Our field crews supply remote work sites that have no road, and hired helicopters cost too much for small loads. We need a battery-electric heavy-lift cargo drone that takes off vertically and carries its load slung below.

1. Payload 60 kg on one attachment. Our slings end in a ring of 16 mm round bar. Proof load 1.8 kN.
2. Hover for 12 minutes with 60 kg, and 25 minutes empty, landing with a fifth of the charge left.
3. The load stays on if power fails. It releases on command at full load, or by hand without tools.
4. Losing any one motor or one battery must still allow a controlled descent with the load.
5. It flies from a 3 m x 3 m pad. It stows without tools or loose parts within 1.65 m x 1.5 m x 0.7 m.
6. Ready to fly but unloaded, no more than 105 kg. One person changes the batteries without tools, and lifts no more than 25 kg at a time.
7. Unloaded touchdown at 0.7 m/s, no more than 3 g. At least 180 mm free under the load attachment on level ground.
8. Works in rain, dust and cut grass.
9. Live view for the pilot from straight ahead to straight down. Red light to port, green to starboard.
10. Ground crew can cut all drives from a distance, whatever the flight control does.
11. 100 a year. Works cost no more than 45,000 dollars each, new tooling no more than 120,000 dollars in all.
12. We are a small machining and assembly shop. We have nobody to laminate carbon parts, and can pay for dies and moulds only on the parts that repay them.

## Design

**Lift on a three-metre pad**

I start with 80 kg as an estimate for the empty aircraft. The pieces add up to more: two batteries of about 20 kg, four arms of 4.2 kg with their stators, eight rotors of 1.1 kg and 27 kg of airframe make about 92 kg. I size for that. With the load it is 152 kg, or 1,490 N.

Four single rotors are simplest, but one dead motor drops the aircraft. Eight rotors in a flat ring fit the pad with propellers of about 880 mm, and ask 16.7 kW of ideal power. Four stacked pairs of 1,016 mm ask 20.4 kW: 373^1.5 / √(2 × 1.225 × 0.811) = 5.1 kW a pair. The ring wins on power, but needs eight arms and eight folding joints, and won't stow beside a narrow body. The cost aim settles it: four arms, each with one motor above its tip and one below.

At a figure of merit of 0.75 the shafts take 27 kW. At 3,000 rpm that is 10.8 N m a rotor. The motor kit gives 12.3 N m continuously and 18 N m at its peak, so a loaded hover leaves a seventh in hand. Two 6002 bearings carry each shaft. A cap and spacers hold it both ways, because the upper rotor pulls and the lower one pushes.

If one motor dies, its partner gives 186 × 18/10.8 = 310 N. The opposite corner drops to match, and the other two must give 435 N each out of 620 N.

**Two batteries instead of one**

Loaded hover draws about 28.4 kW. At 44.4 V that is 640 A, so I take 88.8 V and 320 A. One battery would weigh about 40 kg and break the lifting limit. Two in parallel, each with its own 500 A manager, plug and contactor, meet the weight limit and, if the cells can give the current, the failure case. Eight modules of 22.2 V and 46 Ah hold 8.2 kWh. Four fifths of that gives 13.8 minutes loaded; empty, power falls with mass to the power 1.5, which gives 29 minutes.

The batteries lie along the body and slide in sideways. A 12 mm steel pin, 4 mm longer than the plug, centres each one before its contacts meet the socket's floating ones. A button at each end locks it. A spring leaf pushes each freed end out with 55 N, so one hand can release the ends in turn.

**An arm that flight holds shut**

Spread, the discs cover 2.47 x 2.31 m, so the arms must fold. Folding down fails: the pivot is 410 mm above the ground and the arm reaches about 500 mm. They fold in along the batteries about upright pivots, the rear pair first. With the blades turned 25 degrees to the body they pass each other's motors, and the propellers stay on.

A hinge with a locking pin at its root would put flight load on the pin. Instead the frame's tongue lies on top of the arm's root, and the arm's tail bears down on a catch. Peak lift less the arm's weight is about 557 N. With the tongue's end as fulcrum, the catch takes 557 × 347/152 = 1.3 kN, and lift closes the joint. The 8 mm sprung bolt only stops the arm from swinging. A bronze plate turns on the pivot, with 0.5 mm acetal between the laps.

Six 5 mm phase leads, in the front arms round a lamp wire, make a 15 mm bundle. The pivot is therefore hollow, with a nylon liner of 22.7 mm bore; the tightest drilling before it is 17 mm. The leads twist there as the arm folds, and end at keyed plugs under the arm's cover.

Carbon tubes would need bonded ends, and we don't laminate. The arms are investment castings in A356, open troughs with a 3 mm floor and 2.5 mm walls. The floor carries tension in flight, so it has drains and screw holes but no hatch. One arm fits all four corners, so one wax die serves 400 a year.

**The body**

Two identical cast end frames carry arms, legs, speed controllers and battery guides. Milled from solid, each would start as a block of about 70 kg. Between them runs an extruded 6063 channel, 140 mm wide with a 2.2 mm wall, closed by a lid and three bulkheads. Nose, tail and battery caps are moulded ASA with draft. Brackets, guides and hook parts are printed, sawn, laser-cut, milled or turned without tools of their own.

Each cast leg ends in a moulded TPU foot of 40 N/mm. With the rotors still carrying the weight, 23 kg at 0.7 m/s compresses it 0.7 × √(23/40,000) = 17 mm, which is 2.98 g.

**A hook that needs no power to hold**

If a servo held the load beam directly, 600 N at 22 mm from its pivot would ask 13 N m; the servo peaks at 5. So the beam's tip lies on a sprung pawl, which takes 600 × 22/64 = 206 N. A half turn of an eccentric cam draws the pawl. That needs about 1.1 N m with the toe dry, against 1.7 N m rated. A finger through a window in the plates does the same once the sling is slack. The beam's eye is 18 mm high and takes the 16 mm ring. Beam and pawl are hardened 42CrMo4, since they slide on each other under load.

A second such servo tilts the camera, which asks about 0.01 N m. One type serves both.

**Wires, water and heat**

Copper bars of 60 mm² link the batteries to a fuse box in each frame. Two 12 V channels each carry everything that flight needs. The stop receiver's two latching relays hold the battery contactors, outside the autopilot's reach. The autopilot sits on gel mounts: 0.17 kg on 4 N/mm swings at 24 Hz, half the rotors' 50 Hz.

A fan in each frame draws air through foam over the controllers. Foam closes the lid, nose, tail and battery ends. The arms are drained, not sealed.

**Building and servicing**

The hook goes into the channel first, then contactors, sockets and bars. The equipped end frames follow, then legs, avionics, lid, arms, nose and tail. Batteries and propellers go on last. For a motor change, three screws free the arm's cover and the leads unplug. The lid's screws are behind the batteries, so the avionics can't be opened with a battery in.

**Check against the brief**

1. Payload: motors and hook are sized for 60 kg, and the ring fits. The 1.8 kN proof load is to be tested.
2. Hover: 13.8 and 29 minutes by calculation, with only about 4% allowed for losses between battery and shafts. Twelve minutes allow 6.54/0.2 = 32.7 kW, so losses of about 17%; the true ones have to be worked out from motor and controller data, then tested.
3. Load retention: met by the pawl. Release on command at full load is to be tested. Hand release: to be tested with a slack sling, as the window is 14 mm high and suits only a bare fingertip; missed under full load, where a dry toe would ask 165 × 41/27 = 250 N of the finger. The pawl needs a longer hand lever; its length, a guard against slings and a reach clear of the rotors have to be worked out.
4. One battery out: manager, plug and contactor take the hover's 320 A, at 500 A each, but the cells must give seven times their capacity an hour, which is to be tested. One battery can't feed the 760 A peak, so the autopilot must hold the drives below the manager's 500 A; that limit has yet to be set. One motor out: enough lift on paper, but above some motors' continuous rating, so the descent must be short; to be tested.
5. Pad: met, 2.47 x 2.31 m. Stowed: met while the blades stay as set, about 1.46 x 1.31 x 0.58 m with the longer legs of point 7. The price is a fixed folding order and set blade angles, which nothing locks. Blades that swing outward on both sides reach 2 × (0.42 + 0.51) = 1.86 m, so each rotor needs a captive catch.
6. Mass: about 92 kg and 20 kg a battery, both estimates; to be weighed. Tool-free change: met, by two buttons a battery.
7. Touchdown: 2.98 g leaves no margin, and TPU stiffens in the cold. The foot's leaves must be softer, worked out for the coldest site, with the legs lengthened to suit; then to be tested. Clearance: met with the hook shut, 209 mm with the feet settled; missed by 4 mm with the beam hanging open, at 176 mm. Legs 10 mm longer, besides what the softer feet need, must make that 176 + 10 = 186 mm, to be measured after a night's standing: the feet's settling of 92 × 9.81/(4 × 40) = 5.6 mm is an estimate, and TPU creeps.
8. Weather: to be tested. Rain does enter the arms, and leaves by the drains. The motor plugs lie in its way and aren't specified as sealed; sealed ones must replace them.
9. View: met straight ahead and straight down, but near 54 degrees down a 13 mm bar between the panes crosses the picture. One acrylic pane, bent round the nose's lower edge, must replace them and the bar; its bend has to be tested for distortion. Lights: met, by coloured lamps on the front arms.
10. Remote stop: met on the aircraft by separate relays. The hand transmitter is bought besides, and its range is to be tested.
11. Cost: not costed. Prices of all pieces, and quotes for the dies and moulds, must be added up before release. Identical arms and frames, one motor and one servo type, and untooled small parts serve it.
12. Our shop: met for carbon, since the propellers, the only carbon parts, are bought. Whether each mould repays itself is not costed, and has to be worked out from the same quotes.

The thinnest margin of strength is the arm's open trough in torsion: an estimated 172 MPa at 1.5 g in fast flight, against a cast yield of 185 to 240 MPa. At worst that is 185/172 = 1.08. Walls and floor must be thicker, worked out for the 1.5 against breaking, not yield, that is usual in aircraft, with a casting factor on top; the mass costs hover time. The drain edges near the cover screw see an estimated 110 MPa. Fatigue of the casting isn't in these figures, and has to be worked out at both places before the arm's die is cut. Both need strain gauges on the first aircraft, and the first frame castings need X-rays at their thick leg roots.

**An arm too thin to release**

The model that follows still has the old arm, legs, feet, pawl, motor plugs and camera window, and no blade catches. The arm holds up its release, because a break drops aircraft and load. The legs and feet must be in before their wax dies and mould are cut, pawl, plugs, catches and window before the first delivery.

design.py (build123d, millimetres) builds the pieces and their assembly, and ends with product, the parts list, where each made piece names the folder of its shop programs. Its other words: bodies: what moves as one, the first standing still; joins: how the copies of a body hold; joints: a tree, each at 0 in the pose drawn; stops: copies that meet at the end of a range; followers: pushed along until they touch; springs: their two ends; cables: drawn only; order: each copy with the way it comes from, and how far; show: about six seconds of the product at work; bends: pressed aside as the other moves; carries: the load of its use; yearly: how many are made in a year; spec: the ratings, loads, sizes and flows of such a product; drives: what moves each axis; tools: tool points with their payload; balances: it walks, flies, swims or balances. Part 1 of 5:

FILE: design.py
"""Heavy-lift cargo multirotor: eight rotors in four coaxial pairs on folding arms, two side batteries, 60 kg on the hook."""
import math
from functools import cache
from typing import NamedTuple

from build123d import *


DRAFT, STOCK = 1.5, 1  # of the investment castings: degrees in the wax dies' deep pockets, and mm on the faces that are milled
BOND = 0.06  # the play of a seat that is filled with retaining compound

# ---- Fuselage. x to port, y aft, z up from the ground; the two end frames are alike.
CROWN_Z, SHOULDER_Z, BELLY_Z = 453, 435, 270
SHOULDER_X, BELLY_X = 172, 158
SHOULDER_R, BILGE_R = 5, 22
FRAME_IN, FRAME_OUT = 441, 577  # an end frame's bulkhead, and its rim
FRAME_Y = (FRAME_IN + FRAME_OUT) / 2
FRAME_WALL, FRAME_SIDE = 3, 4.5  # bulkhead, crown and belly; the sides, which carry the arms
POST_W, POST_OUT = 42, 12  # the post that joins arm root and leg
POST_Z = (318, 386)
ROOT_X, ROOT_R = 189, 24  # where the arm's blend into the side begins, and its radius
VENT_PITCH, VENT_WEB = 20, 3
VENT_ROWS, VENT_X = ((553, 66, 4), (536, 56, 5), (519, 66, 4), (502, 56, 5)), (57.5, 134.5)  # y, first x and cells; the field's edges cut the end cells
FILTER_Y, FILTER_SIZE, FILTER_T, FILTER_WALL, FILTER_SCREW_PITCH = 527.5, (78, 72), 6, 2.5, 86  # the foam behind each field
FILTER_PLENUM, FILTER_ROOF, FAN_SIZE, FAN_PITCH = 3, 7, (60, 25), 50
ESC_SIZE, ESC_X, ESC_Z, ESC_PITCH = (100, 50, 30), 96, (333, 388), 88  # four on each bulkhead
SPIGOT_L, SPIGOT_T, SPIGOT_TOP = 22, 7, 422  # enters the spine
SPIGOT_SCREW_Z, SPIGOT_SCREW_X = (292, 350, 408), 40
LUG_Z, LUG_L, LUG_H, LUG_T, LUG_UNDER = 359, 21, 13, 5, 4.2  # the lugs that carry nose and tail, so far under the skin
COWL_SCREW_Y, COWL_RECESS, COWL_DRAFT = 590, 2.2, 1.2
FITTING_D, FITTING_T, FITTING_THREAD, FITTING_L = 56, 3, 16, 14

# ---- Arms. x outward from the fold's pivot, z from the lap between arm and stub.
SWEEP = 14
PIVOT_X, PIVOT_Y, LAP_Z = 325, 548, 410
FOLD, BLADE_SKEW = 90, 25  # folded, the two arms of a side lie along the battery, and their blades pass each other at this angle to it
ARM_TOP, ARM_BOTTOM, ARM_HALF = 29.5, -25, 36.5  # at the pivot
TOP_FALL, BOTTOM_RISE, SIDE_TAPER, SIDE_LEAN = 2, 1.25, 1.2, 17  # degrees
EDGE_H, EDGE_W = 6, 9  # the bevel along the top edges
ARM_WALL, ARM_FLOOR = 2.5, 3
SEAM = 0.5
TONGUE_R, TAIL_R = 60, 104  # the round ends of stub and arm
HOOK_R = (89, 96)  # the groove under the tail
HOOK_Z = (-19, -16)
CATCH_END, CATCH_BOTTOM, CATCH_HALF, CATCH_LEAN = -122, -27.5, 21.5, 14
CATCH_SCREWS = [(-113, y) for y in (-13, 13)]
CHANNEL_W, CHANNEL_H, TUNNEL_D, TUNNEL_AT, CABLE_RISE = 22, 21, 17, (-80, 0, 6), 9  # the cables' way through the stub
GUIDE_X, GUIDE_HALF, GUIDE_DEPTH = (-100, -24), 19.5, 26.5  # the ribs either side carry the stub's tension
TONGUE_POCKET = ((31, 51), 16, 8, 23)  # either side of the bolt: x, middle y, half width, depth
SIDE_SCREW_X, SIDE_SCREW_Z = (-85, 0), 9
SIDE_SCREW_SEAT = 29.5
DOG_D, DOG_L, DOG_SCREW = 5.5, 2.2, (8, 16)  # ISO 4028 set screws; their plain points hold the pivot
PIVOT_D, PIVOT_BORE, PIVOT_TOP, PIVOT_HEAD, PIVOT_HEAD_T = 30, 25, 15, 34, 2
LINER_T, LINER_END = 1, -5.5  # the nylon round the cables; the x at which the pivot's liner meets the cable guide
PLATE_HALF_PLAN, PLATE_T, PLATE_SCREWS = ((8, -28), (26, -15), (26, 24.5)), 4, ((-22, 0), (18.5, -20.5), (18.5, 20.5))  # the arm's bearing, sunk in its lap
CHAMBER_D, CHAMBER_Z, CHAMBER_R = 28, -20, 2  # under the pivot; its floor is the arm's tension flange
WAY_W, WAY_END, WAY_SPREAD = 14, 53, 11  # two slots from there, one for each motor's leads, so many degrees off the arm's middle
GROMMET_D, GROMMET_L, GROMMET_Z, GROMMET_FALL = 13.5, 24, -8.5, 11  # from each slot's end, under the lock wall into the trough
TAIL_POCKET_X, TAIL_POCKET_HALF, WELL_Z = (-84, -31), 20.5, -12
STOP_R, STOP_ANGLE, STOP_THREAD, STOP_HEAD, STOP_SUNK, STOP_DEPTH = 22, 125, 5, 8.5, 2, 2.8  # the fold's stop is the head of a cap screw
INDEX_D, INDEX_L, INDEX_R, INDEX_DEPTH, INDEX_DROP = 4, 32, 19.5, 3.6, 4.5  # the bolt's pin runs round a track in the arm, and drops into a notch when it is folded
BOLT_D, BOLT_Z, BOLT_X, BOLT_TRAVEL = 8, 20.5, (22.5, 66.5), 8
BOLT_SPRING_L = 18
SLIDER_X, SLIDER_L, SLIDER_W, SLIDER_T, SLIDER_Z = 13, 40, 18, 3.5, 26
COVER_X = (68, 362)
COVER_SCREW_X, COVER_BOSS_D, COVER_BOSS_H, COVER_SKIN, COVER_RIM = (78, 230, 326), 10, 5, 2, 9
DRAIN_D, DRAIN_X, DRAIN_Y = 4, COVER_X[0] + 5, 9  # rain leaves the trough at its low end, either side of the cover screw's boss
DUCT_X, DUCT_W, DUCT_BEVEL = (85, 222), 25.5, 2.5
COUPLER_SIZE, COUPLER_X, COUPLER_Y, COUPLER_PITCH, COUPLER_POLES = (50, 12, 26), 276, 10, 36, (6, 13, 20)  # a motor's plug and socket
MOTOR_X, MOTOR_Z, CANT = 407, 1, 3  # the rotor axis leans inboard by CANT
PAD_R, PAD_HALF, PAD_WALL, PAD_PILOT = 43, 21, 4, 56
TIP_X, TIP_W, TIP_H = 480, 48, 26
LENS_L, LAMP_PITCH, LAMP_BOARD = 23, 36, (44, 20, 1.6)

# ---- Motors. z from the arm's pad toward the propeller.
MOTOR_D, RING_BORE, RING_Z = 148, 143, (12.5, 42.5)
BASE_D, BASE_FOOT_D, SKIRT_Z = 138, 86, (7, 9.5)
BASE_FLOOR, BASE_ROOM_D, TUBE_D, TUBE_TOP, PILOT_H = 6, 84, 38, 38, 2.5
BASE_BOLT_R, BASE_BOLT_ANGLES = 35, (60, 120, 240, 300)
BASE_VENT_R, BASE_VENT_D, BASE_VENTS = 58, 10, 12
LEAD_D, LEAD_Y, LEAD_X = 5, (2.7, 7.9, 13.1), (-52, -38, -20)  # the phase leads; x of their notch's end and of their slot
STATOR_BORE, STATOR_D, STATOR_Z, SLOTS = 90, 135.6, (13.5, 39.5), 36
MAGNET_BORE, MAGNET_Z, POLES = 137, (13.2, 39.2), 42
BEARING_BORE, BEARING_D, BEARING_W, BEARING_Z = 15, 32, 9, (2, 25)  # 6002
CLIP_GROOVE_D, CLIP_GROOVE_W, CLIP_T = 33.7, 1.3, 1.2  # DIN 472 32
BELL_RIM_Z, BELL_TOP, BELL_UNDER, BELL_SPIGOT = 49, 58, 45, 3
BELL_HUB_D, BELL_BOSS_D = 48, 20
SPOKE_PAIRS, SPOKE_W, SPOKE_GAP, WINDOW_R = 6, 3, 6.5, (26, 67)
SHAFT_HEAD_D, SHAFT_HEAD_T, CAP_T = 20, 3, 3
PROP_D, PROP_HUB_D, PROP_HUB_T, PROP_PILOT, PROP_PCD, PROP_PLATE_T = 1016, 48, 18, 10, 30, 4
BLADE_ANGLE = (50, 46, 45, 45)  # from x, on each arm
BLADE = ((14, 40, 20, 0, 15), (40, 42, 21, 11, 13), (70, 57, 28, 23, 10), (105, 84, 41, 27, 9), (140, 96, 46, 25, 8.5), (185, 93, 43, 21, 8), (250, 83, 38, 16, 6.8),
         (320, 71, 32, 12.5, 5.5), (390, 57, 26, 10, 4.2), (450, 44, 20, 8.5, 3.2), (490, 35, 16, 7.5, 2.4), (PROP_D / 2, 27, 9, 7, 1.6))  # radius, chord, leading edge, twist, thickness

# ---- Legs and feet. y from the middle of the end frame; all four rake aft.
LEG_PAD_Z, LEG_FLANGE_T = 266, 6
LEG_TOP = (259, 193, 1, 49, 23, 42)  # z, ridge x, middle y, half width, depth of the skin, depth of the web
LEG_FOOT = (55, 326, 30, 28, 15, 28)
LEG_SKIN, LEG_WEB, LEG_RIB, LEG_LIP, LEG_LIP_H = 4, 5, 2, 2.5, 7
LEG_RIBS = 5
LEG_PAD = ((137, 44), (165, 50), (189, 3))  # half the outline of the face between leg and frame
LEG_SCREWS = [(146, y) for y in (-34, -14, 14, 34)]
FOOT_X, FOOT_W, FOOT_TOP, SOLE_PLATE_T = 313.5, 33, 51.5, 4.5
FOOT_SCREW_Y, FOOT_SCREW_Z, FOOT_LUG_W = (-5, 18), 46.5, 16

# ---- Nose and tail
COWL_WALL = 2.5
COWL_Y = FRAME_OUT + 1  # their rims stand a seam off the frames
COWL_SEAL_W = 4
NOSE = ((COWL_Y, COWL_Y, SHOULDER_X, BELLY_X, SHOULDER_Z, CROWN_Z, BILGE_R), (624, 612, 169, 154, 426, 443, 22), (669, 647, 162, 144, 417, 430, 21), (715, 678, 142, 126, 407, 416, 19),
        (755, 702, 106, 98, 398, 402, 16), (779, 716, 72, 69, 391, 393, 13), (790, 722, 53, 52, 387, 388, 10))  # length at top and bottom, half width at top and bottom, shoulder, crown, bilge radius
CHIN_RISE = 4.5  # degrees
WINDOW_W, WINDOW_H, CHIN_L, WINDOW_CORNER, SURROUND_T, PANE_T = 76, 112, 122, 6, 6, 2
PANES = {"front": (4, 108), "chin": (5, 83), "range": (89, 118)}  # from the chin's edge
PANE_W = 68
TAIL_END = (680, 167, 152, 428, 443, 284)  # length, half width at top and bottom, shoulder, crown, bottom
TAIL_FACE = ((0, 668, 445), (168, 622, 433), (0, 636, 275))  # its lower end
CAMERA_Y, CAMERA_Z, CAMERA_TILT = -688, 328, 90
CAMERA_SIZE, CAMERA_FRONT, CAMERA_LENS = (42, 46, 44), 28, (32, 9)
MOUNT_Y, MOUNT_T, MOUNT_SCREW_X, MOUNT_SCREW_Z = -648, 6, 47, 298
SERVO_CASE, SERVO_EARS, SERVO_HOLES, SERVO_UP, SERVO_DOWN = (40.4, 20), (54.5, 2.5), (49.5, 10), 10, 26.7  # standard servo
SERVO_MID, SERVO_COLLAR, SERVO_SPLINE, SERVO_REACH = -10.1, 1.6, 5.9, 15.4
CAMERA_SERVO_X = 39

# ---- Spine
SPINE_HALF, SPINE_T, SPINE_BEND, SPINE_TOP = 70, 2.2, 3, 446  # its wall
SPINE_IN = SPINE_HALF - SPINE_T
FLOOR_Z = BELLY_Z + SPINE_T
LID_L, LID_HALF, LID_T, LID_SKIRT_Z, LID_SKIRT_T = 2 * FRAME_IN - 2, 73, 2, 429, 4
LID_SCREW_Y, LID_SCREW_Z, SEAL_T = (-400, -240, -80, 80, 240, 400), 435, 1.5
GNSS_Y, GNSS_D, GNSS_H = 405, 68, 17
WHIP_PITCH, WHIP_L, WHIP_D = 183, 115, 9
WHIP_Y = [(k - 1.5) * WHIP_PITCH for k in range(4)]
BULKHEAD_Y, BULKHEAD_T, BULKHEAD_BAR, BULKHEAD_SCREW_Z = (-310, 75, 310), 8, 10, (295, 378)
TRAY_Z, TRAY_T, TRAY_SIZE, TRAY_SCREW_X = 385, 3, (108, 650), 46
BAR_X, BAR_SIZE, BAR_POST_Y, BAR_POST_H = 45, (20, 744, 3), (-360, -225, -95, 95, 225, 360), 60
CONVERTER_Y, CONVERTER_SIZE, CONVERTER_PITCH = 150, (58, 88, 26), 70  # one fore and one aft
CONTACTOR_Y, CONTACTOR_D, CONTACTOR_PITCH, CONTACTOR_POLE = BAR_POST_Y[4], 58, 40, 14  # one fore and one aft
FUSE_BOX_SIZE, FUSE_BOX_PITCH = (104, 64, 62), 88
CARGO_Z, CARGO_BOLTS, CARGO_SHAFT_D, CARGO_SLOT_X = 301, (100, 70), 12, (-37, 60)
JAW_T, JAW_PIVOT, JAW_L, JAW_SEAT_Z, JAW_RANGE = 8, (-22, 247), 66, 250, (-0.5, 80)  # the load beam
THROAT_X, THROAT_Z = (-12, 14), 268  # the eye over the beam takes links of 16 mm bar
PAWL_PIVOT, PAWL_BITE, PAWL_LIFT, CAM_R, CAM_THROW = (41, 288), 4.5, 8.6, 11, 3
GUARD_PIN, GUARD_X, FINGER_X, FINGER_Z = (51, 223), 60.5, (28, 51), (254, 268)  # the plates' nose round the pawl, and their window
HOOK_GAP, HOOK_PLATE_T, HOOK_SLEEVE_D, HOOK_SPRING_X, HOOK_SPRING_Z = JAW_T + 0.8, 3, 10, 20, (262, 284)
CHEEK_Y, CHEEK_L, CHEEK_FOOT, CHEEK_H, CHEEK_T = HOOK_GAP / 2 + HOOK_PLATE_T, 128, 40, 44, 6
HOOD_T, HOOD_END_T = 1.5, 3
CARGO_SERVO_Y = -(CHEEK_Y + CHEEK_T + 14.5)
UNITS = {"Radio": ((56, 76, 18), (-268, 268)), "GNSS receiver": ((46, 56, 14), (-198,)), "Stop receiver": ((46, 40, 14), (-145,)),
         "Computer": ((60, 80, 26), (180,))}  # size, places on the tray
PILOT_Y, PILOT_SIZE, PILOT_PLATE, DAMPER_PITCH, DAMPER_H = -62, (44, 94, 28), (84, 116, 3), (68, 100), 10
BOARD_Y, BOARD_SIZE, BOARD_PITCH, BOARD_POST = 67, (104, 130, 1.6), (96, 122), 8
BOARD_EDGE_X, BOARD_EDGE_Y = 46, 60  # the four rows of sockets
BOARD_PLUGS = {
    **{name: (-BOARD_EDGE_X, y) for name, y in (("converter 1", -47.5), ("battery 1", -30), ("camera servo", -14), ("front 1", 15), ("nose", 33), ("radio 1", 49))},
    **{name: (BOARD_EDGE_X, y) for name, y in (("satellite", -48), ("front 2", -30), ("hook servo", 14), ("battery 2", 30), ("converter 2", 47.5))},
    **{name: (x, -BOARD_EDGE_Y) for name, x in (("coil 1", -38.5), ("autopilot 1", -24), ("stop 1", -8), ("stop 2", 8), ("autopilot 2", 24))},
    **{name: (x, BOARD_EDGE_Y) for name, x in (("rear 1", -37), ("key", -24), ("computer", -9), ("radio 2", 8), ("rear 2", 24), ("coil 2", 38.5))}}

# ---- Batteries
PACK = ((74.5, 265), (156, 265), (175, 286), (185, 422), (139, 442), (74.5, 449.5))  # the case's section
PACK_R, PACK_WALL, PACK_HALF, PACK_END = (3, 14, 14, 5, 40, 3), 2.1, 412, 431
GRIP_X, GRIP_H, GRIP_R = (104, 128), 15, 4  # a groove for the fingers, along the underside
LEAD_IN, FLARE_X, FLARE = 3, 152, 5  # on the caps' inner edges and the guides' outer ones; the mouth of the rail's slot
PACK_SPIGOT, PACK_SCREW_Y = 20, 401
CAP_KNEE, CAP_NARROW = PACK_HALF + 5, 13
CAP_INSIDE, CAP_END_T, CAP_DRAFT, CAP_RIB, CAP_RIB_Z = 4.2, 3, 0.6, 1.6, (315, 380)
CAP_PLAY, CAP_SEAL_T, CAP_SEAM, SEALED_HOLE = 0.5, 2, 1.3, 4.2  # round the spigot; the foam on the cap's shoulder, free and squeezed; under an M4 sealing screw
CAP_NUT, CAP_BARB = (7, 3.2, 1.8), 0.2  # across its flats, hexagon and collar; on each wall of its slot
BREATHER_Z, BREATHER_D, BREATHER_HEAD, CHIMNEY_W, CHIMNEY_DEPTH = 299, 16, (20, 4), 22, 7  # the vent in each cap, and its way down to the fingers' groove
MODULE_SIZE, MODULE_CELLS = (92, 170, 146), 12
BMS_L, PAD_T = 74, 5
CELL_RIB_T, CELL_RIB_Z, CELL_LEDGE, CELL_PLAY, CELL_LIFT = PACK_WALL, 340, 5, 2, 1  # the case's ribs round the carrier, and its play sideways and upward
TERMINAL_X, TERMINAL_Y, TERMINAL_H, LINK_T, TERMINAL_HEAD = (17, 38), (64, 20), 2, 3, (10.5, 3.3)  # y on module and manager; post, link and M6 button head
CELL_COVER_X, CELL_COVER_FOOT, CELL_COVER_GAP = (5, 50.5), (4, 9), 2  # its inner and outer foot; the gap lies under the case's roof
CELL_COVER_SCREW = (55.5, 78)  # in both end plates of each module
CARRIER_T, CARRIER_HALF = 1, 388
PLUG_Z, PLUG_PITCH, PLUG_D, PLUG_SCREW_PITCH = 356, 26, (17, 20), 58  # minus and plus differ, which keys them
PLUG_FLOAT, OVERTRAVEL = 1, 1.5  # the plug's play in its socket, and how far the battery goes in past its latches
LOCATOR_Z, LOCATOR_D, LOCATOR_L, LOCATOR_SEAT = 402, 12, 28, 16  # the pin that centres the battery before its plug mates
LOCATOR_THREAD, LOCATOR_STUD, LOCATOR_RELIEF, LOCATOR_COLLAR, PIN_SEAL = 8, 14, (6.2, 2), 1.5, (6, 1.5)
PIN_SEAT_D, PIN_SEAT_LEAD, PIN_SEAT_EDGE = 8.4, (20, 1.1), 0.3  # the O-ring's seat in the case's wall; its lead-in, degrees and depth; the radius of both its edges
EJECTOR_T, EJECTOR_L, EJECTOR_W, EJECTOR_FREE = 0.6, 48, (100, 40), 8  # bent so many degrees further than it sits
SOCKET_SIZE, SOCKET_PITCH = (26, 96, 36), 84
RAIL_X, RAIL_Z, RAIL_T, RAIL_RAMP = (86, 142), (394, 408), 7, 24
GUIDE_T, GUIDE_TOP = 8, 434
GUIDE_SCREWS = ((84, 290), (132, 298), (84, 422), (126, 422))
BUTTON_X, BUTTON_TOP, BUTTON_T, BUTTON_TRAVEL, BUTTON_FOOT = (142.3, 162.3), 447, 6, 7, 372
BUTTON_SPRING_L, BUTTON_PIN_D, BUTTON_PIN_Z = 24, 5, 422


# ======================================================================== Helpers
X, Y, Z = Vector(1, 0, 0), Vector(0, 1, 0), Vector(0, 0, 1)
LOW = (Align.CENTER, Align.CENTER, Align.MIN)
HIGH = (Align.CENTER, Align.CENTER, Align.MAX)
SIDES = (-1, 1)
HERE, FLIP = Location(), Rot(180, 0, 0)
ENDS = [Rot(0, 0, 180), HERE]  # front, rear
PITCH = {3: 0.5, 4: 0.7, 5: 0.8, 6: 1, 8: 1.25}
CORE = {3: 2.5, 4: 3.3, 5: 4.2, 6: 5, 8: 6.8}
INSERT = (4, 5, 6)  # heat-set in printed pieces: thread, hole, length
SUNK_D, SUNK_PLAY = 9.2, 0.12  # the countersink for an M4 head, and how far under its rim the head lies
CLEAR = {3: 3.4, 4: 4.5, 5: 5.5, 6: 6.6, 8: 9}


def tan(degrees):
    return math.tan(math.radians(degrees))


def polar(r, degrees):
    return r * math.cos(math.radians(degrees)), r * math.sin(math.radians(degrees))


def grid(dx, dy):
    return [(sx * dx / 2, sy * dy / 2) for sx in SIDES for sy in SIDES]


def facing(at, out):
    """A place whose z points out of a face: a screw's head, a panel part."""
    return Plane(Vector(at), z_dir=Vector(out)).location


def point(place, *xyz):
    return (place * Pos(*xyz)).position


def way(place, *xyz):
    return point(place, *xyz) - place.position


def across(y):
    """The plane of a section through the fuselage: its sketch is drawn in x and z, and extrudes forward."""
    return Plane.XZ.offset(-y)


class Bore(NamedTuple):
    """A drilled hole. d and depth are the thread's if it is tapped; sink is a countersink's diameter."""
    at: tuple
    along: Vector
    d: float
    depth: float
    kind: str = "plain"  # plain, flat, pointed, recess (over a countersink), reamed, tapped, tapped through
    sink: float = 0

    @property
    def drilled(self):
        return self.depth + 2 * PITCH[self.d] if self.kind == "tapped" else self.depth

    def placed(self, place):
        return self._replace(at=point(place, *self.at), along=way(place, *self.along))

    def mirrored(self):
        return self._replace(at=Vector(self.at) - 2 * X * Vector(self.at).X, along=self.along - 2 * X * self.along.X)


def drill(bores):
    """Cuts the holes into the piece that is being built."""
    tools = []
    for b in bores:
        mouth = Plane(Vector(b.at), z_dir=b.along)
        tools.append(Solid.make_cylinder(b.d / 2, b.depth, mouth))
        if b.kind == "tapped":
            tools.append(Solid.make_cylinder(CORE[b.d] / 2, b.drilled - b.depth, mouth.offset(b.depth)))
        if b.kind == "pointed":
            tools.append(Solid.make_cone(b.d / 2, 0, 0.3 * b.d, mouth.offset(b.depth)))
        if b.sink:
            tools += [Solid.make_cone(b.sink / 2, b.d / 2, (b.sink - b.d) / 2, mouth), Solid.make_cylinder(b.sink / 2, 0.3, mouth.offset(-0.3))]
    add(tools, mode=Mode.SUBTRACT)


def block(x, y, z, mode=Mode.ADD):
    """A box between two x, two y and two z."""
    with Locations((sum(x) / 2, sum(y) / 2, sum(z) / 2)):
        Box(abs(x[1] - x[0]), abs(y[1] - y[0]), abs(z[1] - z[0]), mode=mode)


def anticlockwise(points):
    return list(points if sum(a[0] * b[1] - a[1] * b[0] for a, b in zip(points, [*points[1:], points[0]])) > 0 else points[::-1])


def outline(points, radii=0):
    """A face through the points, with rounded corners."""
    radii = radii if isinstance(radii, (tuple, list)) else [radii] * len(points)
    with BuildSketch() as shape:
        Polygon(*anticlockwise(points), align=None)
        for corner, r in zip(points, radii):
            if r:
                fillet(shape.vertices().sort_by_distance((*corner, 0))[0], r)
    return shape.sketch


def disc(r, x=0, y=0):
    return Pos(x, y) * Face(Wire.make_circle(r))


def rounded(x, half, r):
    """A plan between two x."""
    return outline([(u, v) for v, u in both_halves([(half, x[0]), (half, x[1])])], r)


def inset(points, by):
    """The corners of an anticlockwise outline, moved inward."""
    corners = [Vector(p) for p in points]
    inward = [Z.cross(b - a).normalized() for a, b in zip(corners, corners[1:] + corners[:1])]
    return [tuple(p + (a + b) * by / (1 + a.dot(b)))[:2] for p, a, b in zip(corners, inward[-1:] + inward[:-1], inward)]


def drafted(plan, z, to, plane=Plane.XY, draft=DRAFT):
    """A solid from a plan at z to the height `to`, narrowing by the draft."""
    with BuildPart() as solid:
        face = (plane.offset(z) * plan).face()
        extrude(face if face.normal_at().dot(plane.z_dir) * (to - z) > 0 else -face, abs(to - z), taper=draft)
    return solid.part


def turned(profile, radii=0):
    """A round piece from its profile of (radius, z)."""
    with BuildPart() as piece:
        revolve(Plane.XZ * outline(profile, radii), Axis.Z)
    return piece.part


def sleeve(bore, outside, z0, z1, edge=0.3):
    r, big = bore / 2, outside / 2
    return [(r + edge, z0), (big - edge, z0), (big, z0 + edge), (big, z1 - edge), (big - edge, z1), (r + edge, z1), (r, z1 - edge), (r, z0 + edge)]


# ======================================================================== Sections of fuselage and arm
def hull(top=SHOULDER_X, bottom=BELLY_X, shoulder=SHOULDER_Z, crown=CROWN_Z, belly=BELLY_Z, bilge=BILGE_R, edge=SHOULDER_R):
    """The fuselage's section: a crowned top, sides that lean in, round bilges."""
    with BuildSketch() as shape:
        with BuildLine():
            Polyline((-top, shoulder), (-bottom, belly), (bottom, belly), (top, shoulder))
            ThreePointArc((top, shoulder), (0, crown), (-top, shoulder))
        make_face()
        fillet(shape.vertices().sort_by(Axis.Y)[2:], edge)
        fillet(shape.vertices().sort_by(Axis.Y)[:2], bilge)
    return shape.sketch


def hull_inside(by):
    return hull(SHOULDER_X - by, BELLY_X - by, SHOULDER_Z - by, CROWN_Z - by, BELLY_Z + by, BILGE_R - by, max(SHOULDER_R - by, 2))


def side_x(z):
    return BELLY_X + (SHOULDER_X - BELLY_X) * (z - BELLY_Z) / (SHOULDER_Z - BELLY_Z)


def crown_z(x):
    rise = CROWN_Z - SHOULDER_Z
    r = (SHOULDER_X ** 2 + rise ** 2) / (2 * rise)
    return CROWN_Z - r + math.sqrt(r * r - x * x)


def arm_crease(x):
    return ARM_TOP - EDGE_H - x * tan(TOP_FALL)


def arm_bottom(x):
    return ARM_BOTTOM + x * tan(BOTTOM_RISE)


def arm_half(x, z=None):
    return ARM_HALF - x * tan(SIDE_TAPER) - (0 if z is None else (arm_crease(x) - z) * tan(SIDE_LEAN))


def arm_corners(x, flare=0.0):
    """Half the arm's section, from the bottom up; flare widens it into the root's blend."""
    low, crease = arm_bottom(x), arm_crease(x)
    return [(arm_half(x, low) + flare, low - 0.6 * flare), (arm_half(x) + flare, crease - 0.4 * flare), (arm_half(x) - EDGE_W, crease + EDGE_H)]


def both_halves(half):
    return [*half, *[(-y, z) for y, z in half[::-1]]]


def arm_place(sx, sy):
    return Pos(sx * PIVOT_X, sy * PIVOT_Y, LAP_Z) * Rot(0, 0, sy * (SWEEP if sx > 0 else 180 - SWEEP))


STUB = arm_place(1, 1)
COVER = Pos(0, 0, arm_crease(0)) * Rot(0, TOP_FALL, 0)  # the face that the arm's cover lies on
UNDERSIDE = Pos(0, 0, ARM_BOTTOM) * Rot(0, -BOTTOM_RISE, 0)
ROTOR_AXIS = Pos(MOTOR_X, 0, MOTOR_Z) * Rot(0, -CANT, 0)
PADS = [ROTOR_AXIS * Rot(flip, 0, 0) * Pos(0, 0, PAD_HALF) for flip in (0, 180)]  # upper, lower
TIP = Pos(TIP_X, 0, MOTOR_Z + (TIP_X - MOTOR_X) * tan(CANT) / 2) * Plane.YZ.location


# ======================================================================== End frames
BELLY = Pos(0, FRAME_Y, BELLY_Z)
COWL_SEAT = Pos(side_x(LUG_Z), FRAME_OUT, LUG_Z) * Rot(0, math.degrees(math.atan(side_x(1) - side_x(0))), 0) * Rot(0, 0, COWL_DRAFT) * Plane.YZ.location  # x aft, z out of the side
STUB_END, INDEX_X = PIVOT_X + TONGUE_R + 4, INDEX_R + BOLT_TRAVEL


def parting_y(x):
    """The wax die parts across the hull's middle, and on along each stub."""
    return FRAME_Y + max(x - ROOT_X, 0) / (STUB_END - ROOT_X) * (PIVOT_Y + (STUB_END - PIVOT_X) * tan(SWEEP) - FRAME_Y)


def stub_section(x, flare=0.0):
    """The arm's section where it crosses the plane at x, parallel to the fuselage's side, with a corner above and below where the wax die parts."""
    cos, corners = math.cos(math.radians(SWEEP)), []
    for k, side in ((0, 1), (1, 1), (2, 1), (2, -1), (1, -1), (0, -1)):
        along = (x - PIVOT_X) / cos
        for _ in range(3):
            half, z = arm_corners(along, flare)[k]
            along = (x - PIVOT_X) / cos + side * half * tan(SWEEP)
        corners.append((PIVOT_Y + (x - PIVOT_X) * tan(SWEEP) + side * half / cos, LAP_Z + z - 0.3 * (k == 2)))
    ridge = parting_y(x)
    top, bottom = (s * max(s * z + 0.1 for _, z in ends) for s, ends in ((1, corners[2:4]), (-1, corners[::5])))
    return Plane.YZ.offset(x) * outline([*corners[:3], (ridge, top), *corners[3:], (ridge, bottom)])


def stop_groove():
    """The head of the arm's stop screw runs in it, from spread to folded."""
    short = math.degrees(0.2 / STOP_R)
    with BuildSketch() as groove:
        with BuildLine(mode=Mode.PRIVATE) as path:
            CenterArc((0, 0), STOP_R, STOP_ANGLE - short, 2 * short - FOLD)
        SlotArc(path.wire(), STOP_HEAD + 0.4)
    return groove.sketch


def stub_pockets():
    """In a stub's underside, each a depth and a plan: the cable guide's pocket, the channel from it to the pivot, and two that lighten the tongue."""
    x, y, half, depth = TONGUE_POCKET
    return [(GUIDE_DEPTH, rounded(GUIDE_X, GUIDE_HALF, 8)), (CHANNEL_H, rounded((GUIDE_X[1] - 10, 0), CHANNEL_W / 2, 6.5)), *[(depth, Pos(0, s * y) * rounded(x, half, 6.5)) for s in SIDES]]


def index_slot():
    """The bolt's pin passes down through it."""
    with BuildSketch() as plan:
        with Locations((INDEX_R + BOLT_TRAVEL / 2, 0)):
            SlotOverall(INDEX_D + BOLT_TRAVEL + 0.8, INDEX_D + 0.4)
    return plan.sketch


def slider_slot(k):
    """The slider's recess, and the slot that limits the pin's travel: the floor's z, and the plan."""
    x, z, length, width = ((SLIDER_X, SLIDER_Z, SLIDER_L + 2, SLIDER_W + 1), (INDEX_X, BOLT_Z + 1, INDEX_D + 0.04, INDEX_D + 0.4))[k]
    with BuildSketch() as plan:
        with Locations((x - BOLT_TRAVEL / 2, 0)):
            SlotOverall(length + BOLT_TRAVEL, width)
    return z, plan.sketch


def stub_cuts():
    """What is milled out of a stub: the room of the arm's tail and of the catch, the tongue's end, the pivot's seat, the pockets."""
    with BuildPart() as cuts:
        with Locations((0, 0, -60)):
            Cylinder(TAIL_R + SEAM, 60, align=LOW)
        block((CATCH_END, 0), (-60, 60), (-60, CATCH_STEP_Z))
        with BuildSketch(Plane.XY.offset(-10)):
            with Locations((70, 0)):
                Rectangle(80, 140)
            Circle(TONGUE_R, mode=Mode.SUBTRACT)
        extrude(amount=60)
        for depth, plan in (*stub_pockets(), (STOP_DEPTH, stop_groove()), (BOLT_Z - 2, index_slot())):
            extrude(plan, depth, dir=Z)
        Cylinder(PIVOT_D / 2, PIVOT_TOP, align=LOW)
        Cone(PIVOT_D / 2 + 0.5, PIVOT_D / 2, 0.5, align=LOW)
        for z, plan in map(slider_slot, (0, 1)):
            extrude(Plane.XY.offset(z) * plan, 10, dir=Z)
    return STUB * cuts.part


def post_section(z):
    wall, half = side_x(z) + 1, POST_W / 2
    corners = both_halves([(half + 15, wall - 3.5), (half + 16, wall - 1.4), (half + 2.5, wall - 0.2), (half - 2.5, wall + POST_OUT - 1.5)])
    corners.insert(4, (0, wall + POST_OUT - 1))
    return Plane.XY.offset(z) * outline([(x, FRAME_Y + y) for y, x in corners], (0, 0, 6, 6, 0, 6, 6, 0, 0))


def leg_pad(y=0):
    return outline([(x, y + v) for v, x in both_halves([(v, x) for x, v in LEG_PAD])], (4, 0, 0, 0, 0, 4))


def leg_root_section(z, edge, half, ridge, flat):
    inner = LEG_PAD[0][0]
    corners = [(0, inner - 1), *both_halves([(half - 6, inner + 0.2), (half, edge), (flat, ridge)])]
    corners.insert(4, (0, ridge + flat * tan(2)))
    return Plane.XY.offset(z) * outline([(x, FRAME_Y + y) for y, x in corners])


@cache
def frame_side():
    """Arm stub, post and leg root of the port side, as cast."""
    with BuildPart() as side:
        blend = [(ROOT_X - polar(ROOT_R, a)[1], ROOT_R - polar(ROOT_R, a)[0]) for a in (75, 56, 38, 19, 0)]
        loft([stub_section(85), stub_section(*blend[0])], ruled=True)
        loft([stub_section(*row) for row in blend])
        loft([stub_section(ROOT_X), stub_section(STUB_END)], ruled=True)
        loft([post_section(LEG_PAD_Z + 22), post_section(POST_Z[1])], ruled=True)
        rows = ((LEG_PAD_Z, 165, 50, 189, 3), (BELLY_Z + 8, 161.5, 48, 182.5, 8), (BELLY_Z + 22, 159.5, 42, 177, 12), (POST_Z[0], 159, 27, 172, 13))  # z, edge, half width, ridge, half the ridge's width
        loft([leg_root_section(*row) for row in rows])
        extrude(leg_root_section(*rows[0]), STOCK, dir=-Z)
    return side.part


def both_sides(shape):
    return [shape, shape.mirror(Plane.YZ)]


def along_frame(plan, y, to):
    """From one y to another; the plan is drawn in x and z."""
    with BuildPart() as prism:
        extrude(across(y) * plan, abs(to - y), dir=Y * math.copysign(1, to - y))
    return prism.part


def cowl_lug(length, out):
    """A rib along the side, from the bulkhead to `length` past the rim; nose or tail is screwed to its end."""
    with BuildPart() as lug:
        loft([COWL_SEAT * Plane.YZ.offset(x).location * outline(both_halves([(LUG_H / 2, -LUG_UNDER - LUG_T - (LUG_L - x) * tan(COWL_DRAFT + 0.1)), (LUG_H / 2, out)]))
              for x in (FRAME_IN - FRAME_OUT + 1, length)], ruled=True)
    return lug.part


@cache
def frame_room():
    """The room inside an end frame, open toward nose or tail; ribs in its bilges take the legs' screws."""
    floor = FRAME_IN + FRAME_WALL
    with BuildPart() as room:
        add(along_frame(hull(SHOULDER_X - FRAME_SIDE, BELLY_X - FRAME_SIDE, SHOULDER_Z - FRAME_WALL, CROWN_Z - FRAME_WALL, BELLY_Z + FRAME_WALL, BILGE_R - FRAME_SIDE, 4), floor, FRAME_OUT))
        rib = outline([(138, BELLY_Z - 9), (175, BELLY_Z - 9), (175, BELLY_Z + 26), (140, BELLY_Z + 15)])
        add([*both_sides(along_frame(rib, floor - 1, FRAME_Y + 44)), *both_sides(cowl_lug(0.5, -1)),
             *[along_frame(disc(5.5, s * x, z), floor - 1, FRAME_IN + 12) for x, z in GUIDE_SCREWS for s in SIDES]], mode=Mode.SUBTRACT)
        add(along_frame(outline(both_halves([(ESC_X - ESC_SIZE[0] / 2 - 4, z) for z in (285, 425)]), 12), floor, FRAME_IN))  # the cables' way into the spine
    return room.part


def vent_places():
    return [(s * (x + k * VENT_PITCH), y - FRAME_Y) for y, x, count in VENT_ROWS for k in range(count) for s in SIDES]


def vents():
    with BuildSketch() as cells:
        with Locations(*vent_places()):
            RegularPolygon((VENT_PITCH - VENT_WEB) / 2, 6, major_radius=False, rotation=30)
        Rectangle(2 * VENT_X[1], FRAME_OUT - FRAME_IN, mode=Mode.INTERSECT)
        Rectangle(2 * VENT_X[0], FRAME_OUT - FRAME_IN, mode=Mode.SUBTRACT)
        fillet(cells.vertices(), 2.2)
    return cells.sketch


def spigot_outside():
    return outline(both_halves([(SPINE_IN - 0.2, FLOOR_Z + 0.2), (SPINE_IN - 0.2, SPINE_TOP)]), (5, 0, 0, 5))


def spigot_plan():
    """As cast, with stock on its outside."""
    half, low = SPINE_IN - 0.2, FLOOR_Z + 0.2
    return outline(both_halves([(half + STOCK, low - STOCK), (half + STOCK, SPIGOT_TOP), (half - SPIGOT_T, SPIGOT_TOP), (half - SPIGOT_T, low + SPIGOT_T)]), (5, 2, 2, 4, 4, 2, 2, 5))


@cache
def frame_casting():
    """A can with two stubs, with stock on the faces that are milled."""
    with BuildSketch() as ledge:  # the crown runs on over the battery guides
        add(hull())
        add(outline([(LID_HALF + 0.5, GUIDE_TOP + 3), (BUTTON_X[0] - 1, GUIDE_TOP + 3), (BUTTON_X[0] - 1, CROWN_Z), (LID_HALF + 0.5, CROWN_Z)]), mode=Mode.INTERSECT)
    with BuildPart() as frame:
        add(along_frame(hull(), FRAME_IN, FRAME_OUT))
        add(both_sides(frame_side()))
        add(frame_room(), mode=Mode.SUBTRACT)
        add([*both_sides(cowl_lug(LUG_L, -LUG_UNDER)), *both_sides(along_frame(ledge.sketch, FRAME_IN, FRAME_IN - GUIDE_T)), along_frame(spigot_plan(), FRAME_IN, FRAME_IN - SPIGOT_L)])
    return frame.part


def recessed(at, along, deep, d, depth, kind="plain"):
    """For a countersunk M4 screw whose head lies `deep` under the face."""
    return [Bore(at, along, SUNK_D, deep, "recess"), Bore(Vector(at) + along * deep, along, d, depth, kind, SUNK_D)]


CATCH_TOP, CATCH_STEP_Z, CATCH_STEP_R = HOOK_Z[1] - 0.15, HOOK_Z[0] - 0.2, HOOK_R[1] - 0.4
CATCH_SEAT_BORES = [Bore((x, y, CATCH_STEP_Z), Z, 6, 13.5, "tapped") for x, y in CATCH_SCREWS]
STUB_BORES = [
    Bore((TONGUE_R, 0, BOLT_Z), -X, BOLT_D, TONGUE_R - BOLT_X[0] + BOLT_SPRING_L),
    Bore(TUNNEL_AT, Vector(-1, 0, tan(CABLE_RISE)).normalized(), TUNNEL_D, 100, "pointed"),  # the cables' way into the frame
    *CATCH_SEAT_BORES,
    *[b for s in SIDES for b in recessed((SIDE_SCREW_X[0], s * 37, SIDE_SCREW_Z), -s * Y, 37 - SIDE_SCREW_SEAT, CLEAR[4], SIDE_SCREW_SEAT - GUIDE_HALF + 2)],
    *[Bore((SIDE_SCREW_X[1], s * 34, SIDE_SCREW_Z), -s * Y, DOG_SCREW[0], 23, "tapped through") for s in SIDES]]
FILTER_X = sum(VENT_X) / 2
FILTER_SCREWS = [(0, s * FILTER_SCREW_PITCH / 2) for s in SIDES]
ESC_SCREWS = [(ESC_X + s * ESC_PITCH / 2, z) for z in ESC_Z for s in SIDES]
SPIGOT_SCREW_Y = FRAME_IN - SPIGOT_L / 2
FRAME_SIDE_BORES = [
    *[b.placed(STUB) for b in STUB_BORES],
    *[Bore((x, FRAME_Y + y, LEG_PAD_Z), Z, 6, 13, "tapped") for x, y in LEG_SCREWS],
    *[Bore((x, FRAME_IN, z), Y, 4, 14, "tapped through") for x, z in GUIDE_SCREWS],
    *[Bore((x, FRAME_IN, z), Y, CLEAR[3], FRAME_WALL + 1, sink=6.8) for x, z in ESC_SCREWS],
    *[Bore((FILTER_X, FILTER_Y + y, BELLY_Z), Z, 3.2, FRAME_WALL + 1) for _, y in FILTER_SCREWS],
    Bore((COWL_SCREW_Y - FRAME_OUT, 0, -LUG_UNDER), -Z, 4, LUG_T + 3, "tapped through").placed(COWL_SEAT)]
FRAME_BORES = [*FRAME_SIDE_BORES, *[b.mirrored() for b in FRAME_SIDE_BORES]]
SPIGOT_BORES = [*[Bore((s * (SPINE_IN - 0.2), SPIGOT_SCREW_Y, z), -s * X, 6, SPIGOT_T + 3, "tapped through") for s in SIDES for z in SPIGOT_SCREW_Z],
                *[Bore((s * SPIGOT_SCREW_X, SPIGOT_SCREW_Y, FLOOR_Z + 0.2), Z, 6, SPIGOT_T + 3, "tapped through") for s in SIDES]]
BELLY_BORES = [b.placed(BELLY) for b in (Bore((0, 0, 0), Z, FITTING_THREAD + 0.5, FRAME_WALL + 1), *[Bore((s * FUSE_BOX_PITCH / 2, 0, 0), Z, CLEAR[3], FRAME_WALL + 1, sink=6.8) for s in SIDES])]


def make_end_frame():
    with BuildPart() as frame:
        add(frame_casting())
        add(both_sides(stub_cuts()), mode=Mode.SUBTRACT)
        block((-200, 200), (FRAME_IN, FRAME_OUT), (0, LEG_PAD_Z), Mode.SUBTRACT)
        extrude(BELLY * vents(), FRAME_WALL + 1, dir=Z, mode=Mode.SUBTRACT)
        with BuildSketch(across(FRAME_IN)):  # the spigot's outside
            add(outline(both_halves([(LID_HALF, BELLY_Z - 5), (LID_HALF, SPIGOT_TOP + 1)])))
            add(spigot_outside(), mode=Mode.SUBTRACT)
        extrude(amount=SPIGOT_L + 1, mode=Mode.SUBTRACT)
        drill(FRAME_BORES + SPIGOT_BORES + BELLY_BORES)
    return frame.part


FILTER_H = FILTER_T + FILTER_PLENUM + FILTER_ROOF


def filter_plan(grow=0.0):
    return rounded([s * (FILTER_SIZE[0] / 2 + grow) for s in SIDES], FILTER_SIZE[1] / 2 + grow, 3 + grow)


def make_filter():
    """Open-cell foam that keeps spray, dust and grass out"""
    with BuildPart() as foam:
        extrude(filter_plan(), FILTER_T, dir=Z)
    return foam.part


def make_filter_frame():
    """Holds the foam on a vent field; one in each end frame carries the fan"""
    with BuildPart() as frame:
        extrude(filter_plan(FILTER_WALL), FILTER_T + FILTER_PLENUM + FILTER_WALL, dir=Z)
        with Locations(*FILTER_SCREWS):
            Box(8, 10, FILTER_T + FILTER_PLENUM, align=LOW)
        extrude(filter_plan(), FILTER_T, dir=Z, mode=Mode.SUBTRACT)
        extrude(filter_plan(-2), FILTER_T + FILTER_PLENUM, dir=Z, mode=Mode.SUBTRACT)
        with BuildSketch(Plane.XY.offset(FILTER_T + FILTER_PLENUM)):
            RectangleRounded(FAN_SIZE[0] + 1, FAN_SIZE[0] + 1, 4)
        extrude(amount=FILTER_ROOF)
        drill([Bore((0, 0, 0), Z, FAN_SIZE[0] - 3, FILTER_H), *[Bore((*at, 0), Z, 2.3, FILTER_H) for at in FILTER_SCREWS + grid(FAN_PITCH, FAN_PITCH)]])
    return frame.part


ESC_BORES = [Bore((s * ESC_PITCH / 2, 0, 0), Z, 3, 7) for s in SIDES]
ESC_IN, ESC_OUT, ESC_POLES = -18, 36, (-12, 0, 12)  # two rows of terminals on its face: minus, plus and CAN; the three phases

def make_speed_controller():
    """Potted in a finned case: its back sheds heat into the bulkhead, its fins into the fan's air"""
    length, width, height = ESC_SIZE
    with BuildPart() as esc:
        Box(*ESC_SIZE, align=LOW)
        fillet(esc.edges().filter_by(Axis.Z), 2)
        with Locations(*[(0, y, height) for y in range(-21, 22, 6)]):
            Box(length, 3.5, 8, align=HIGH, mode=Mode.SUBTRACT)
        with Locations(*[(x, 0, 0) for x in (ESC_IN, ESC_OUT)]):
            Box(12, width - 14, height + 1.5, align=LOW)
        drill(ESC_BORES)
    return esc.part


def fitting_profile():
    r, big = FITTING_THREAD / 2, FITTING_D / 2
    return [(4, -FITTING_T), (big - 2, -FITTING_T), (big, -1), (big, 0), (r - 1.2, 0), (r - 1.2, 2.5), (r, 2.5), (r, FITTING_L - 1.2), (r - 1.2, FITTING_L), (4, FITTING_L)]


def make_belly_fitting():
    """M16 x 1.5 outside; the M8 inside, for a tie-down or an accessory"""
    return turned(fitting_profile())


def catch_plan(z, end=HOOK_R[0] + 0.4):
    half = CATCH_HALF + (z - CATCH_BOTTOM) * tan(CATCH_LEAN)
    with BuildSketch() as plan:
        with Locations(((CATCH_END + 0.4 - 70) / 2, 0)):
            Rectangle(-CATCH_END - 0.4 - 70, 2 * half)
        Circle(end, mode=Mode.SUBTRACT)
    return plan.sketch


CATCH_BORES = [Bore((x, y, CATCH_BOTTOM), Z, CLEAR[6], 10, sink=13.6) for x, y in CATCH_SCREWS]


def make_tail_catch():
    """The arm's tail swings over its lip, and bears on it in flight. A piece of its own"""
    with BuildPart() as catch:
        loft([Plane.XY.offset(z) * catch_plan(z) for z in (CATCH_BOTTOM, CATCH_TOP)], ruled=True)
        with BuildSketch(Plane.XY.offset(CATCH_STEP_Z)):
            Circle(150)
            Circle(CATCH_STEP_R, mode=Mode.SUBTRACT)
        extrude(amount=5, mode=Mode.SUBTRACT)
        drill(CATCH_BORES)
    return catch.part


CABLE_GUIDE_BORES = [Bore((SIDE_SCREW_X[0], s * (GUIDE_HALF - 0.2), SIDE_SCREW_Z), -s * Y, INSERT[1], INSERT[2] + 2) for s in SIDES]


LINER_R = PIVOT_BORE / 2 - 0.15 - LINER_T  # inside


def make_cable_guide():
    """Closes the stub's underside and keeps the cables off the swinging tail. Its trough runs on through the pivot's notch, whose edges it covers, and clocks the pivot"""
    outer, inner, low, floor = CHANNEL_W / 2 - 0.2, CHANNEL_W / 2 - 0.2 - LINER_T, 0.3, 1.5
    with BuildPart() as guide:
        with BuildSketch(Plane.XY.offset(low)):
            with Locations((sum(GUIDE_X) / 2, 0)):
                RectangleRounded(GUIDE_X[1] - GUIDE_X[0] - 0.6, 2 * GUIDE_HALF - 0.4, 8)
        extrude(amount=SIDE_SCREW_Z + 4.5)
        block((GUIDE_X[0] + low, LINER_END - 0.3), (-outer, outer), (low, CHANNEL_H - low))
        block((GUIDE_X[0], 0), (-inner, inner), (floor, CHANNEL_H), Mode.SUBTRACT)
        for s in SIDES:
            block((SIDE_SCREW_X[0] + 8, GUIDE_X[1] - 7), (s * (outer + 0.8), s * (GUIDE_HALF - 2)), (floor, CHANNEL_H), Mode.SUBTRACT)
        sill = turned([(0, -1), (LINER_R, -1), (LINER_R, floor), (LINER_R + 4, floor), (LINER_R + 4, floor + 1), (0, floor + 1)], (0, 0, 1, 0, 0, 0))
        add(sill & Box(PIVOT_HEAD, 2 * inner, 10, mode=Mode.PRIVATE), mode=Mode.SUBTRACT)
        drill(CABLE_GUIDE_BORES)
    return guide.part


PLATE_TOP = -SEAM - 0.2
PLATE_Z = PLATE_TOP - PLATE_T
PIVOT_SEAT_Z = PLATE_Z - 0.15
PIVOT_LOW = PIVOT_SEAT_Z - PIVOT_HEAD_T
PIVOT_BORES = [Bore((0, s * PIVOT_D / 2, SIDE_SCREW_Z), -s * Y, DOG_D + 0.1, 4) for s in SIDES]


def pivot_profile():
    r, bore, head, low = PIVOT_D / 2 - 0.02, PIVOT_BORE / 2, PIVOT_HEAD / 2, PIVOT_LOW
    return [(bore + 0.5, low), (head - 0.4, low), (head, low + 0.4), (head, PIVOT_SEAT_Z), (r, PIVOT_SEAT_Z), (r, PIVOT_TOP - 0.8), (r - 0.8, PIVOT_TOP), (bore, PIVOT_TOP), (bore, low + 0.5)]


def make_pivot():
    """Hollow: the arm's cables enter by its notch and run down through it. It seats on the floor of its bore, and the arm's plate hangs on its head."""
    with BuildPart() as pivot:
        add(turned(pivot_profile()))
        block((-20, 0), (-CHANNEL_W / 2, CHANNEL_W / 2), (0, 20), Mode.SUBTRACT)
        drill(PIVOT_BORES)
    return pivot.part


def make_pivot_liner():
    """Butts against the cable guide's trough, and wraps the pivot's lower edge: the cables roll on nylon as they twist with the fold"""
    r, lip, low, top = LINER_R + LINER_T, CHAMBER_D / 2 - 0.3, PIVOT_LOW - LINER_T, PIVOT_TOP - 0.2
    with BuildPart() as liner:
        add(turned([(LINER_R, low), (lip, low), (lip, PIVOT_LOW), (r, PIVOT_LOW), (r, top), (LINER_R, top)], (1.8, 0.5, 0, 0, 0, 0.5)))
        block((-20, LINER_END), (-20, 20), (0.1, 20), Mode.SUBTRACT)
    return liner.part


STOP_PLACES = [polar(STOP_R, s * STOP_ANGLE) for s in SIDES]  # one for each hand of the fold


def index_track(grow=0.0, run_out=0.0):
    """In the pivot's plate, for both hands. Its outer wall holds the bolt back from one notch to the next, so the arm latches by itself."""
    width = INDEX_D + 0.4 + 2 * grow
    with BuildSketch() as track:
        with BuildLine(mode=Mode.PRIVATE) as path:
            CenterArc((0, 0), INDEX_R, -FOLD, 2 * FOLD)
        SlotArc(path.wire(), width)
        for angle, drop, wide in ((-FOLD, INDEX_DROP + run_out, width + 0.2), (0, BOLT_TRAVEL, width + 1), (FOLD, INDEX_DROP + run_out, width + 0.2)):
            with Locations(Rot(0, 0, angle) * Pos(INDEX_R + (drop + wide - width) / 2, 0)):
                SlotOverall(drop + wide, wide)
    return track.sketch


PLATE_FIT, PLATE_LEAD_IN, PLATE_RUN_OUT, STOP_SEAT = PIVOT_D + 0.02, 0.4, 3, -SEAM - STOP_SUNK
PLATE_BORES = [*[Bore((*at, PLATE_TOP), -Z, CLEAR[4], PLATE_T + 1, sink=SUNK_D) for at in PLATE_SCREWS],
               *[b for at in STOP_PLACES for b in (Bore((*at, PLATE_TOP), -Z, 5.1, PLATE_T + 1), Bore((*at, PLATE_TOP), -Z, STOP_HEAD + 0.2, PLATE_TOP - STOP_SEAT, "flat"))]]


def plate_plan(grow=0.0):
    return outline(inset(anticlockwise([(x, y) for y, x in both_halves(PLATE_HALF_PLAN)]), -grow), 5.5 + grow)


def make_pivot_plate():
    """The arm's bearing. Screwed into the lap from above, it shuts the pivot's head in, so the arm's floor needs no opening"""
    with BuildPart() as plate:
        extrude(Plane.XY.offset(PLATE_Z) * plate_plan(), PLATE_T, dir=Z)
        Cylinder(PLATE_FIT / 2, -2 * PLATE_Z + 1, mode=Mode.SUBTRACT)
        with Locations((0, 0, PLATE_Z)):
            Cone(PLATE_FIT / 2 + PLATE_LEAD_IN, PLATE_FIT / 2, PLATE_LEAD_IN, align=LOW, mode=Mode.SUBTRACT)
        extrude(index_track(run_out=PLATE_RUN_OUT), INDEX_DEPTH, dir=-Z, mode=Mode.SUBTRACT)
        drill(PLATE_BORES)
    return plate.part


def lap_shim_plan():
    with BuildSketch() as plan:
        add(outline(both_halves([(arm_half(x, -1) - 0.5, x) for x in (-TAIL_R, TONGUE_R)])).rotate(Axis.Z, -90))
        with BuildSketch(mode=Mode.INTERSECT):
            Circle(TAIL_R - 1)
        with BuildSketch(mode=Mode.SUBTRACT):
            with Locations((TONGUE_R, 0)):
                Rectangle(TONGUE_R, 80)
            Circle(TONGUE_R - 0.5, mode=Mode.SUBTRACT)
        Circle(PIVOT_D / 2 + 0.15, mode=Mode.SUBTRACT)
        add([index_track(0.2), disc(INDEX_R) & rounded((0, INDEX_R), INDEX_R, 0)], mode=Mode.SUBTRACT)
        with Locations(*STOP_PLACES):
            Circle(STOP_HEAD / 2 + 0.2, mode=Mode.SUBTRACT)
    return plan.sketch


def make_lap_shim():
    """The sliding face between arm and stub"""
    with BuildPart() as shim:
        extrude(lap_shim_plan(), SEAM, dir=Z)
    return shim.part


BOLT_L, BOLT_FIT = BOLT_X[1] - BOLT_X[0], BOLT_D - 0.05
BOLT_BORES = [Bore((-BOLT_D / 2, 0, INDEX_X - BOLT_X[0]), X, INDEX_D, BOLT_D + 2, "reamed")]


def latch_bolt_profile():
    r = BOLT_FIT / 2
    return [(0, 0), (r - 0.4, 0), (r, 0.4), (r, BOLT_L - 2), (r - 1.1, BOLT_L), (0, BOLT_L)]


def make_latch_bolt():
    with BuildPart() as bolt:
        add(turned(latch_bolt_profile()))
        drill(BOLT_BORES)
    return bolt.part


SLIDER_GRIP_X, SLIDER_GRIP, SLIDER_EDGE = (-8, -4, 0, 4, 8), (2, 0.5), 0.8
SLIDER_BORES = [Bore((INDEX_X - SLIDER_X, 0, 0), Z, INDEX_D + 0.1, SLIDER_T - 0.8, "flat")]


def slider_plan():
    with BuildSketch() as plan:
        SlotOverall(SLIDER_L, SLIDER_W)
    return plan.sketch


def make_arm_latch():
    """The thumb slider, bonded onto the top of the bolt's pin."""
    with BuildPart() as slider:
        extrude(slider_plan(), SLIDER_T)
        chamfer(slider.edges().group_by(Axis.Z)[-1], SLIDER_EDGE)
        with Locations(*[(x, 0, SLIDER_T) for x in SLIDER_GRIP_X]):
            Box(SLIDER_GRIP[0], SLIDER_W + 2, SLIDER_GRIP[1], align=HIGH, mode=Mode.SUBTRACT)
        drill(SLIDER_BORES)
    return slider.part


def coil(outside, wire, length):
    with BuildPart() as spring:
        Cylinder(outside / 2, length, align=LOW)
        Cylinder(outside / 2 - wire, length, align=LOW, mode=Mode.SUBTRACT)
    return spring.part


BOLT_SPRING, BUTTON_SPRING = (7.2, 0.7, BOLT_SPRING_L), (5.6, 0.6, BUTTON_SPRING_L)  # outside, wire, fitted length


def make_latch_spring():
    return coil(*BOLT_SPRING)


# ======================================================================== Arms
def duct(grow=0.0):
    with BuildSketch() as slot:
        with Locations((sum(DUCT_X) / 2, 0)):
            SlotOverall(DUCT_X[1] - DUCT_X[0] + 2 * grow, DUCT_W + 2 * grow)
    return slot.sketch


def pad_room(z):
    """The well between the two motors, from its mouth at z to its waist, with a lobe for each screw."""
    with BuildPart() as well:
        add(drafted(disc(PAD_R - PAD_WALL + abs(z - WELL_Z) * tan(DRAFT)), z, WELL_Z))
        with Locations(*[Rot(0, 0, a) for a in BASE_BOLT_ANGLES]):
            add(drafted(rounded((BASE_BOLT_R - 9, PAD_R + 12), 8, 7.5), WELL_Z, z), mode=Mode.SUBTRACT)
    return Pos(MOTOR_X, 0) * well.part


@cache
def arm_room():
    """All that the wax die's upper half leaves: the trough, the duct, the way to the well and its upper part, the tail's pocket."""
    def section(x):
        low, high = arm_bottom(x) + ARM_FLOOR, arm_crease(x) + 12
        return Plane.YZ.offset(x) * outline(both_halves([(arm_half(x, z) - ARM_WALL, z) for z in (low, high)]), (2, 0, 0, 2))
    with BuildPart() as bosses:
        for x in ((COVER_X[0] - 8, DUCT_X[0] + 8), (DUCT_X[1] - 8, COVER_SCREW_X[1] + 6.5)):
            add(drafted(rounded(x, 6.5, 6), -25, 20))
        add(drafted(disc(7, COVER_SCREW_X[2]), -25, 20))
        split(bisect_by=Plane(COVER).offset(-COVER_BOSS_H - 0.3), keep=Keep.BOTTOM)
    with BuildPart() as room:
        loft([section(COVER_X[0]), section(COVER_X[1])], ruled=True)
        add(drafted(rounded((COVER_X[0] + 0.1, COVER_X[1] - 0.1), 45, 4), 40, -40), mode=Mode.INTERSECT)
        add([drafted(duct(ARM_WALL + 0.2), -25, 40), bosses.part], mode=Mode.SUBTRACT)
        add([drafted(rounded((COVER_X[1] - 6, MOTOR_X), 17, 3), 40, WELL_Z + 0.5), pad_room(26)])
        add([drafted(rounded(TAIL_POCKET_X, TAIL_POCKET_HALF, 6), 5, ARM_BOTTOM + 3), drafted(duct(0.1), 28, -26)])
    return room.part


def lap_room(r, z, draft=0.0):
    """What lies over the lap, out to its round wall."""
    with BuildPart() as room:
        add(turned([(0, z), (r, z), (r + 60 * tan(draft), z + 60), (0, z + 60)]).rotate(Axis.Z, 180))
        block((-130, 30), (-70, 70), (z, z + 60))
    return room.part


def tip_section(x, w, h):
    z, crease = TIP.position.Z, arm_crease(x)
    half = [(w / 2 - 0.5, z - h / 2), (w / 2, crease), (w / 2 - 0.3, z + h / 2)]
    return Plane.YZ.offset(x) * outline(both_halves(half), (6, 0, 5.5, 5.5, 0, 6))


def arm_beam():
    with BuildPart() as beam:
        loft([Plane.YZ.offset(x) * outline(both_halves(arm_corners(x))) for x in (-TAIL_R - 5, MOTOR_X)], ruled=True)
    return beam.part


CAST_LAP = (TONGUE_R + SEAM - STOCK - 0.7, STOCK - SEAM, DRAFT)
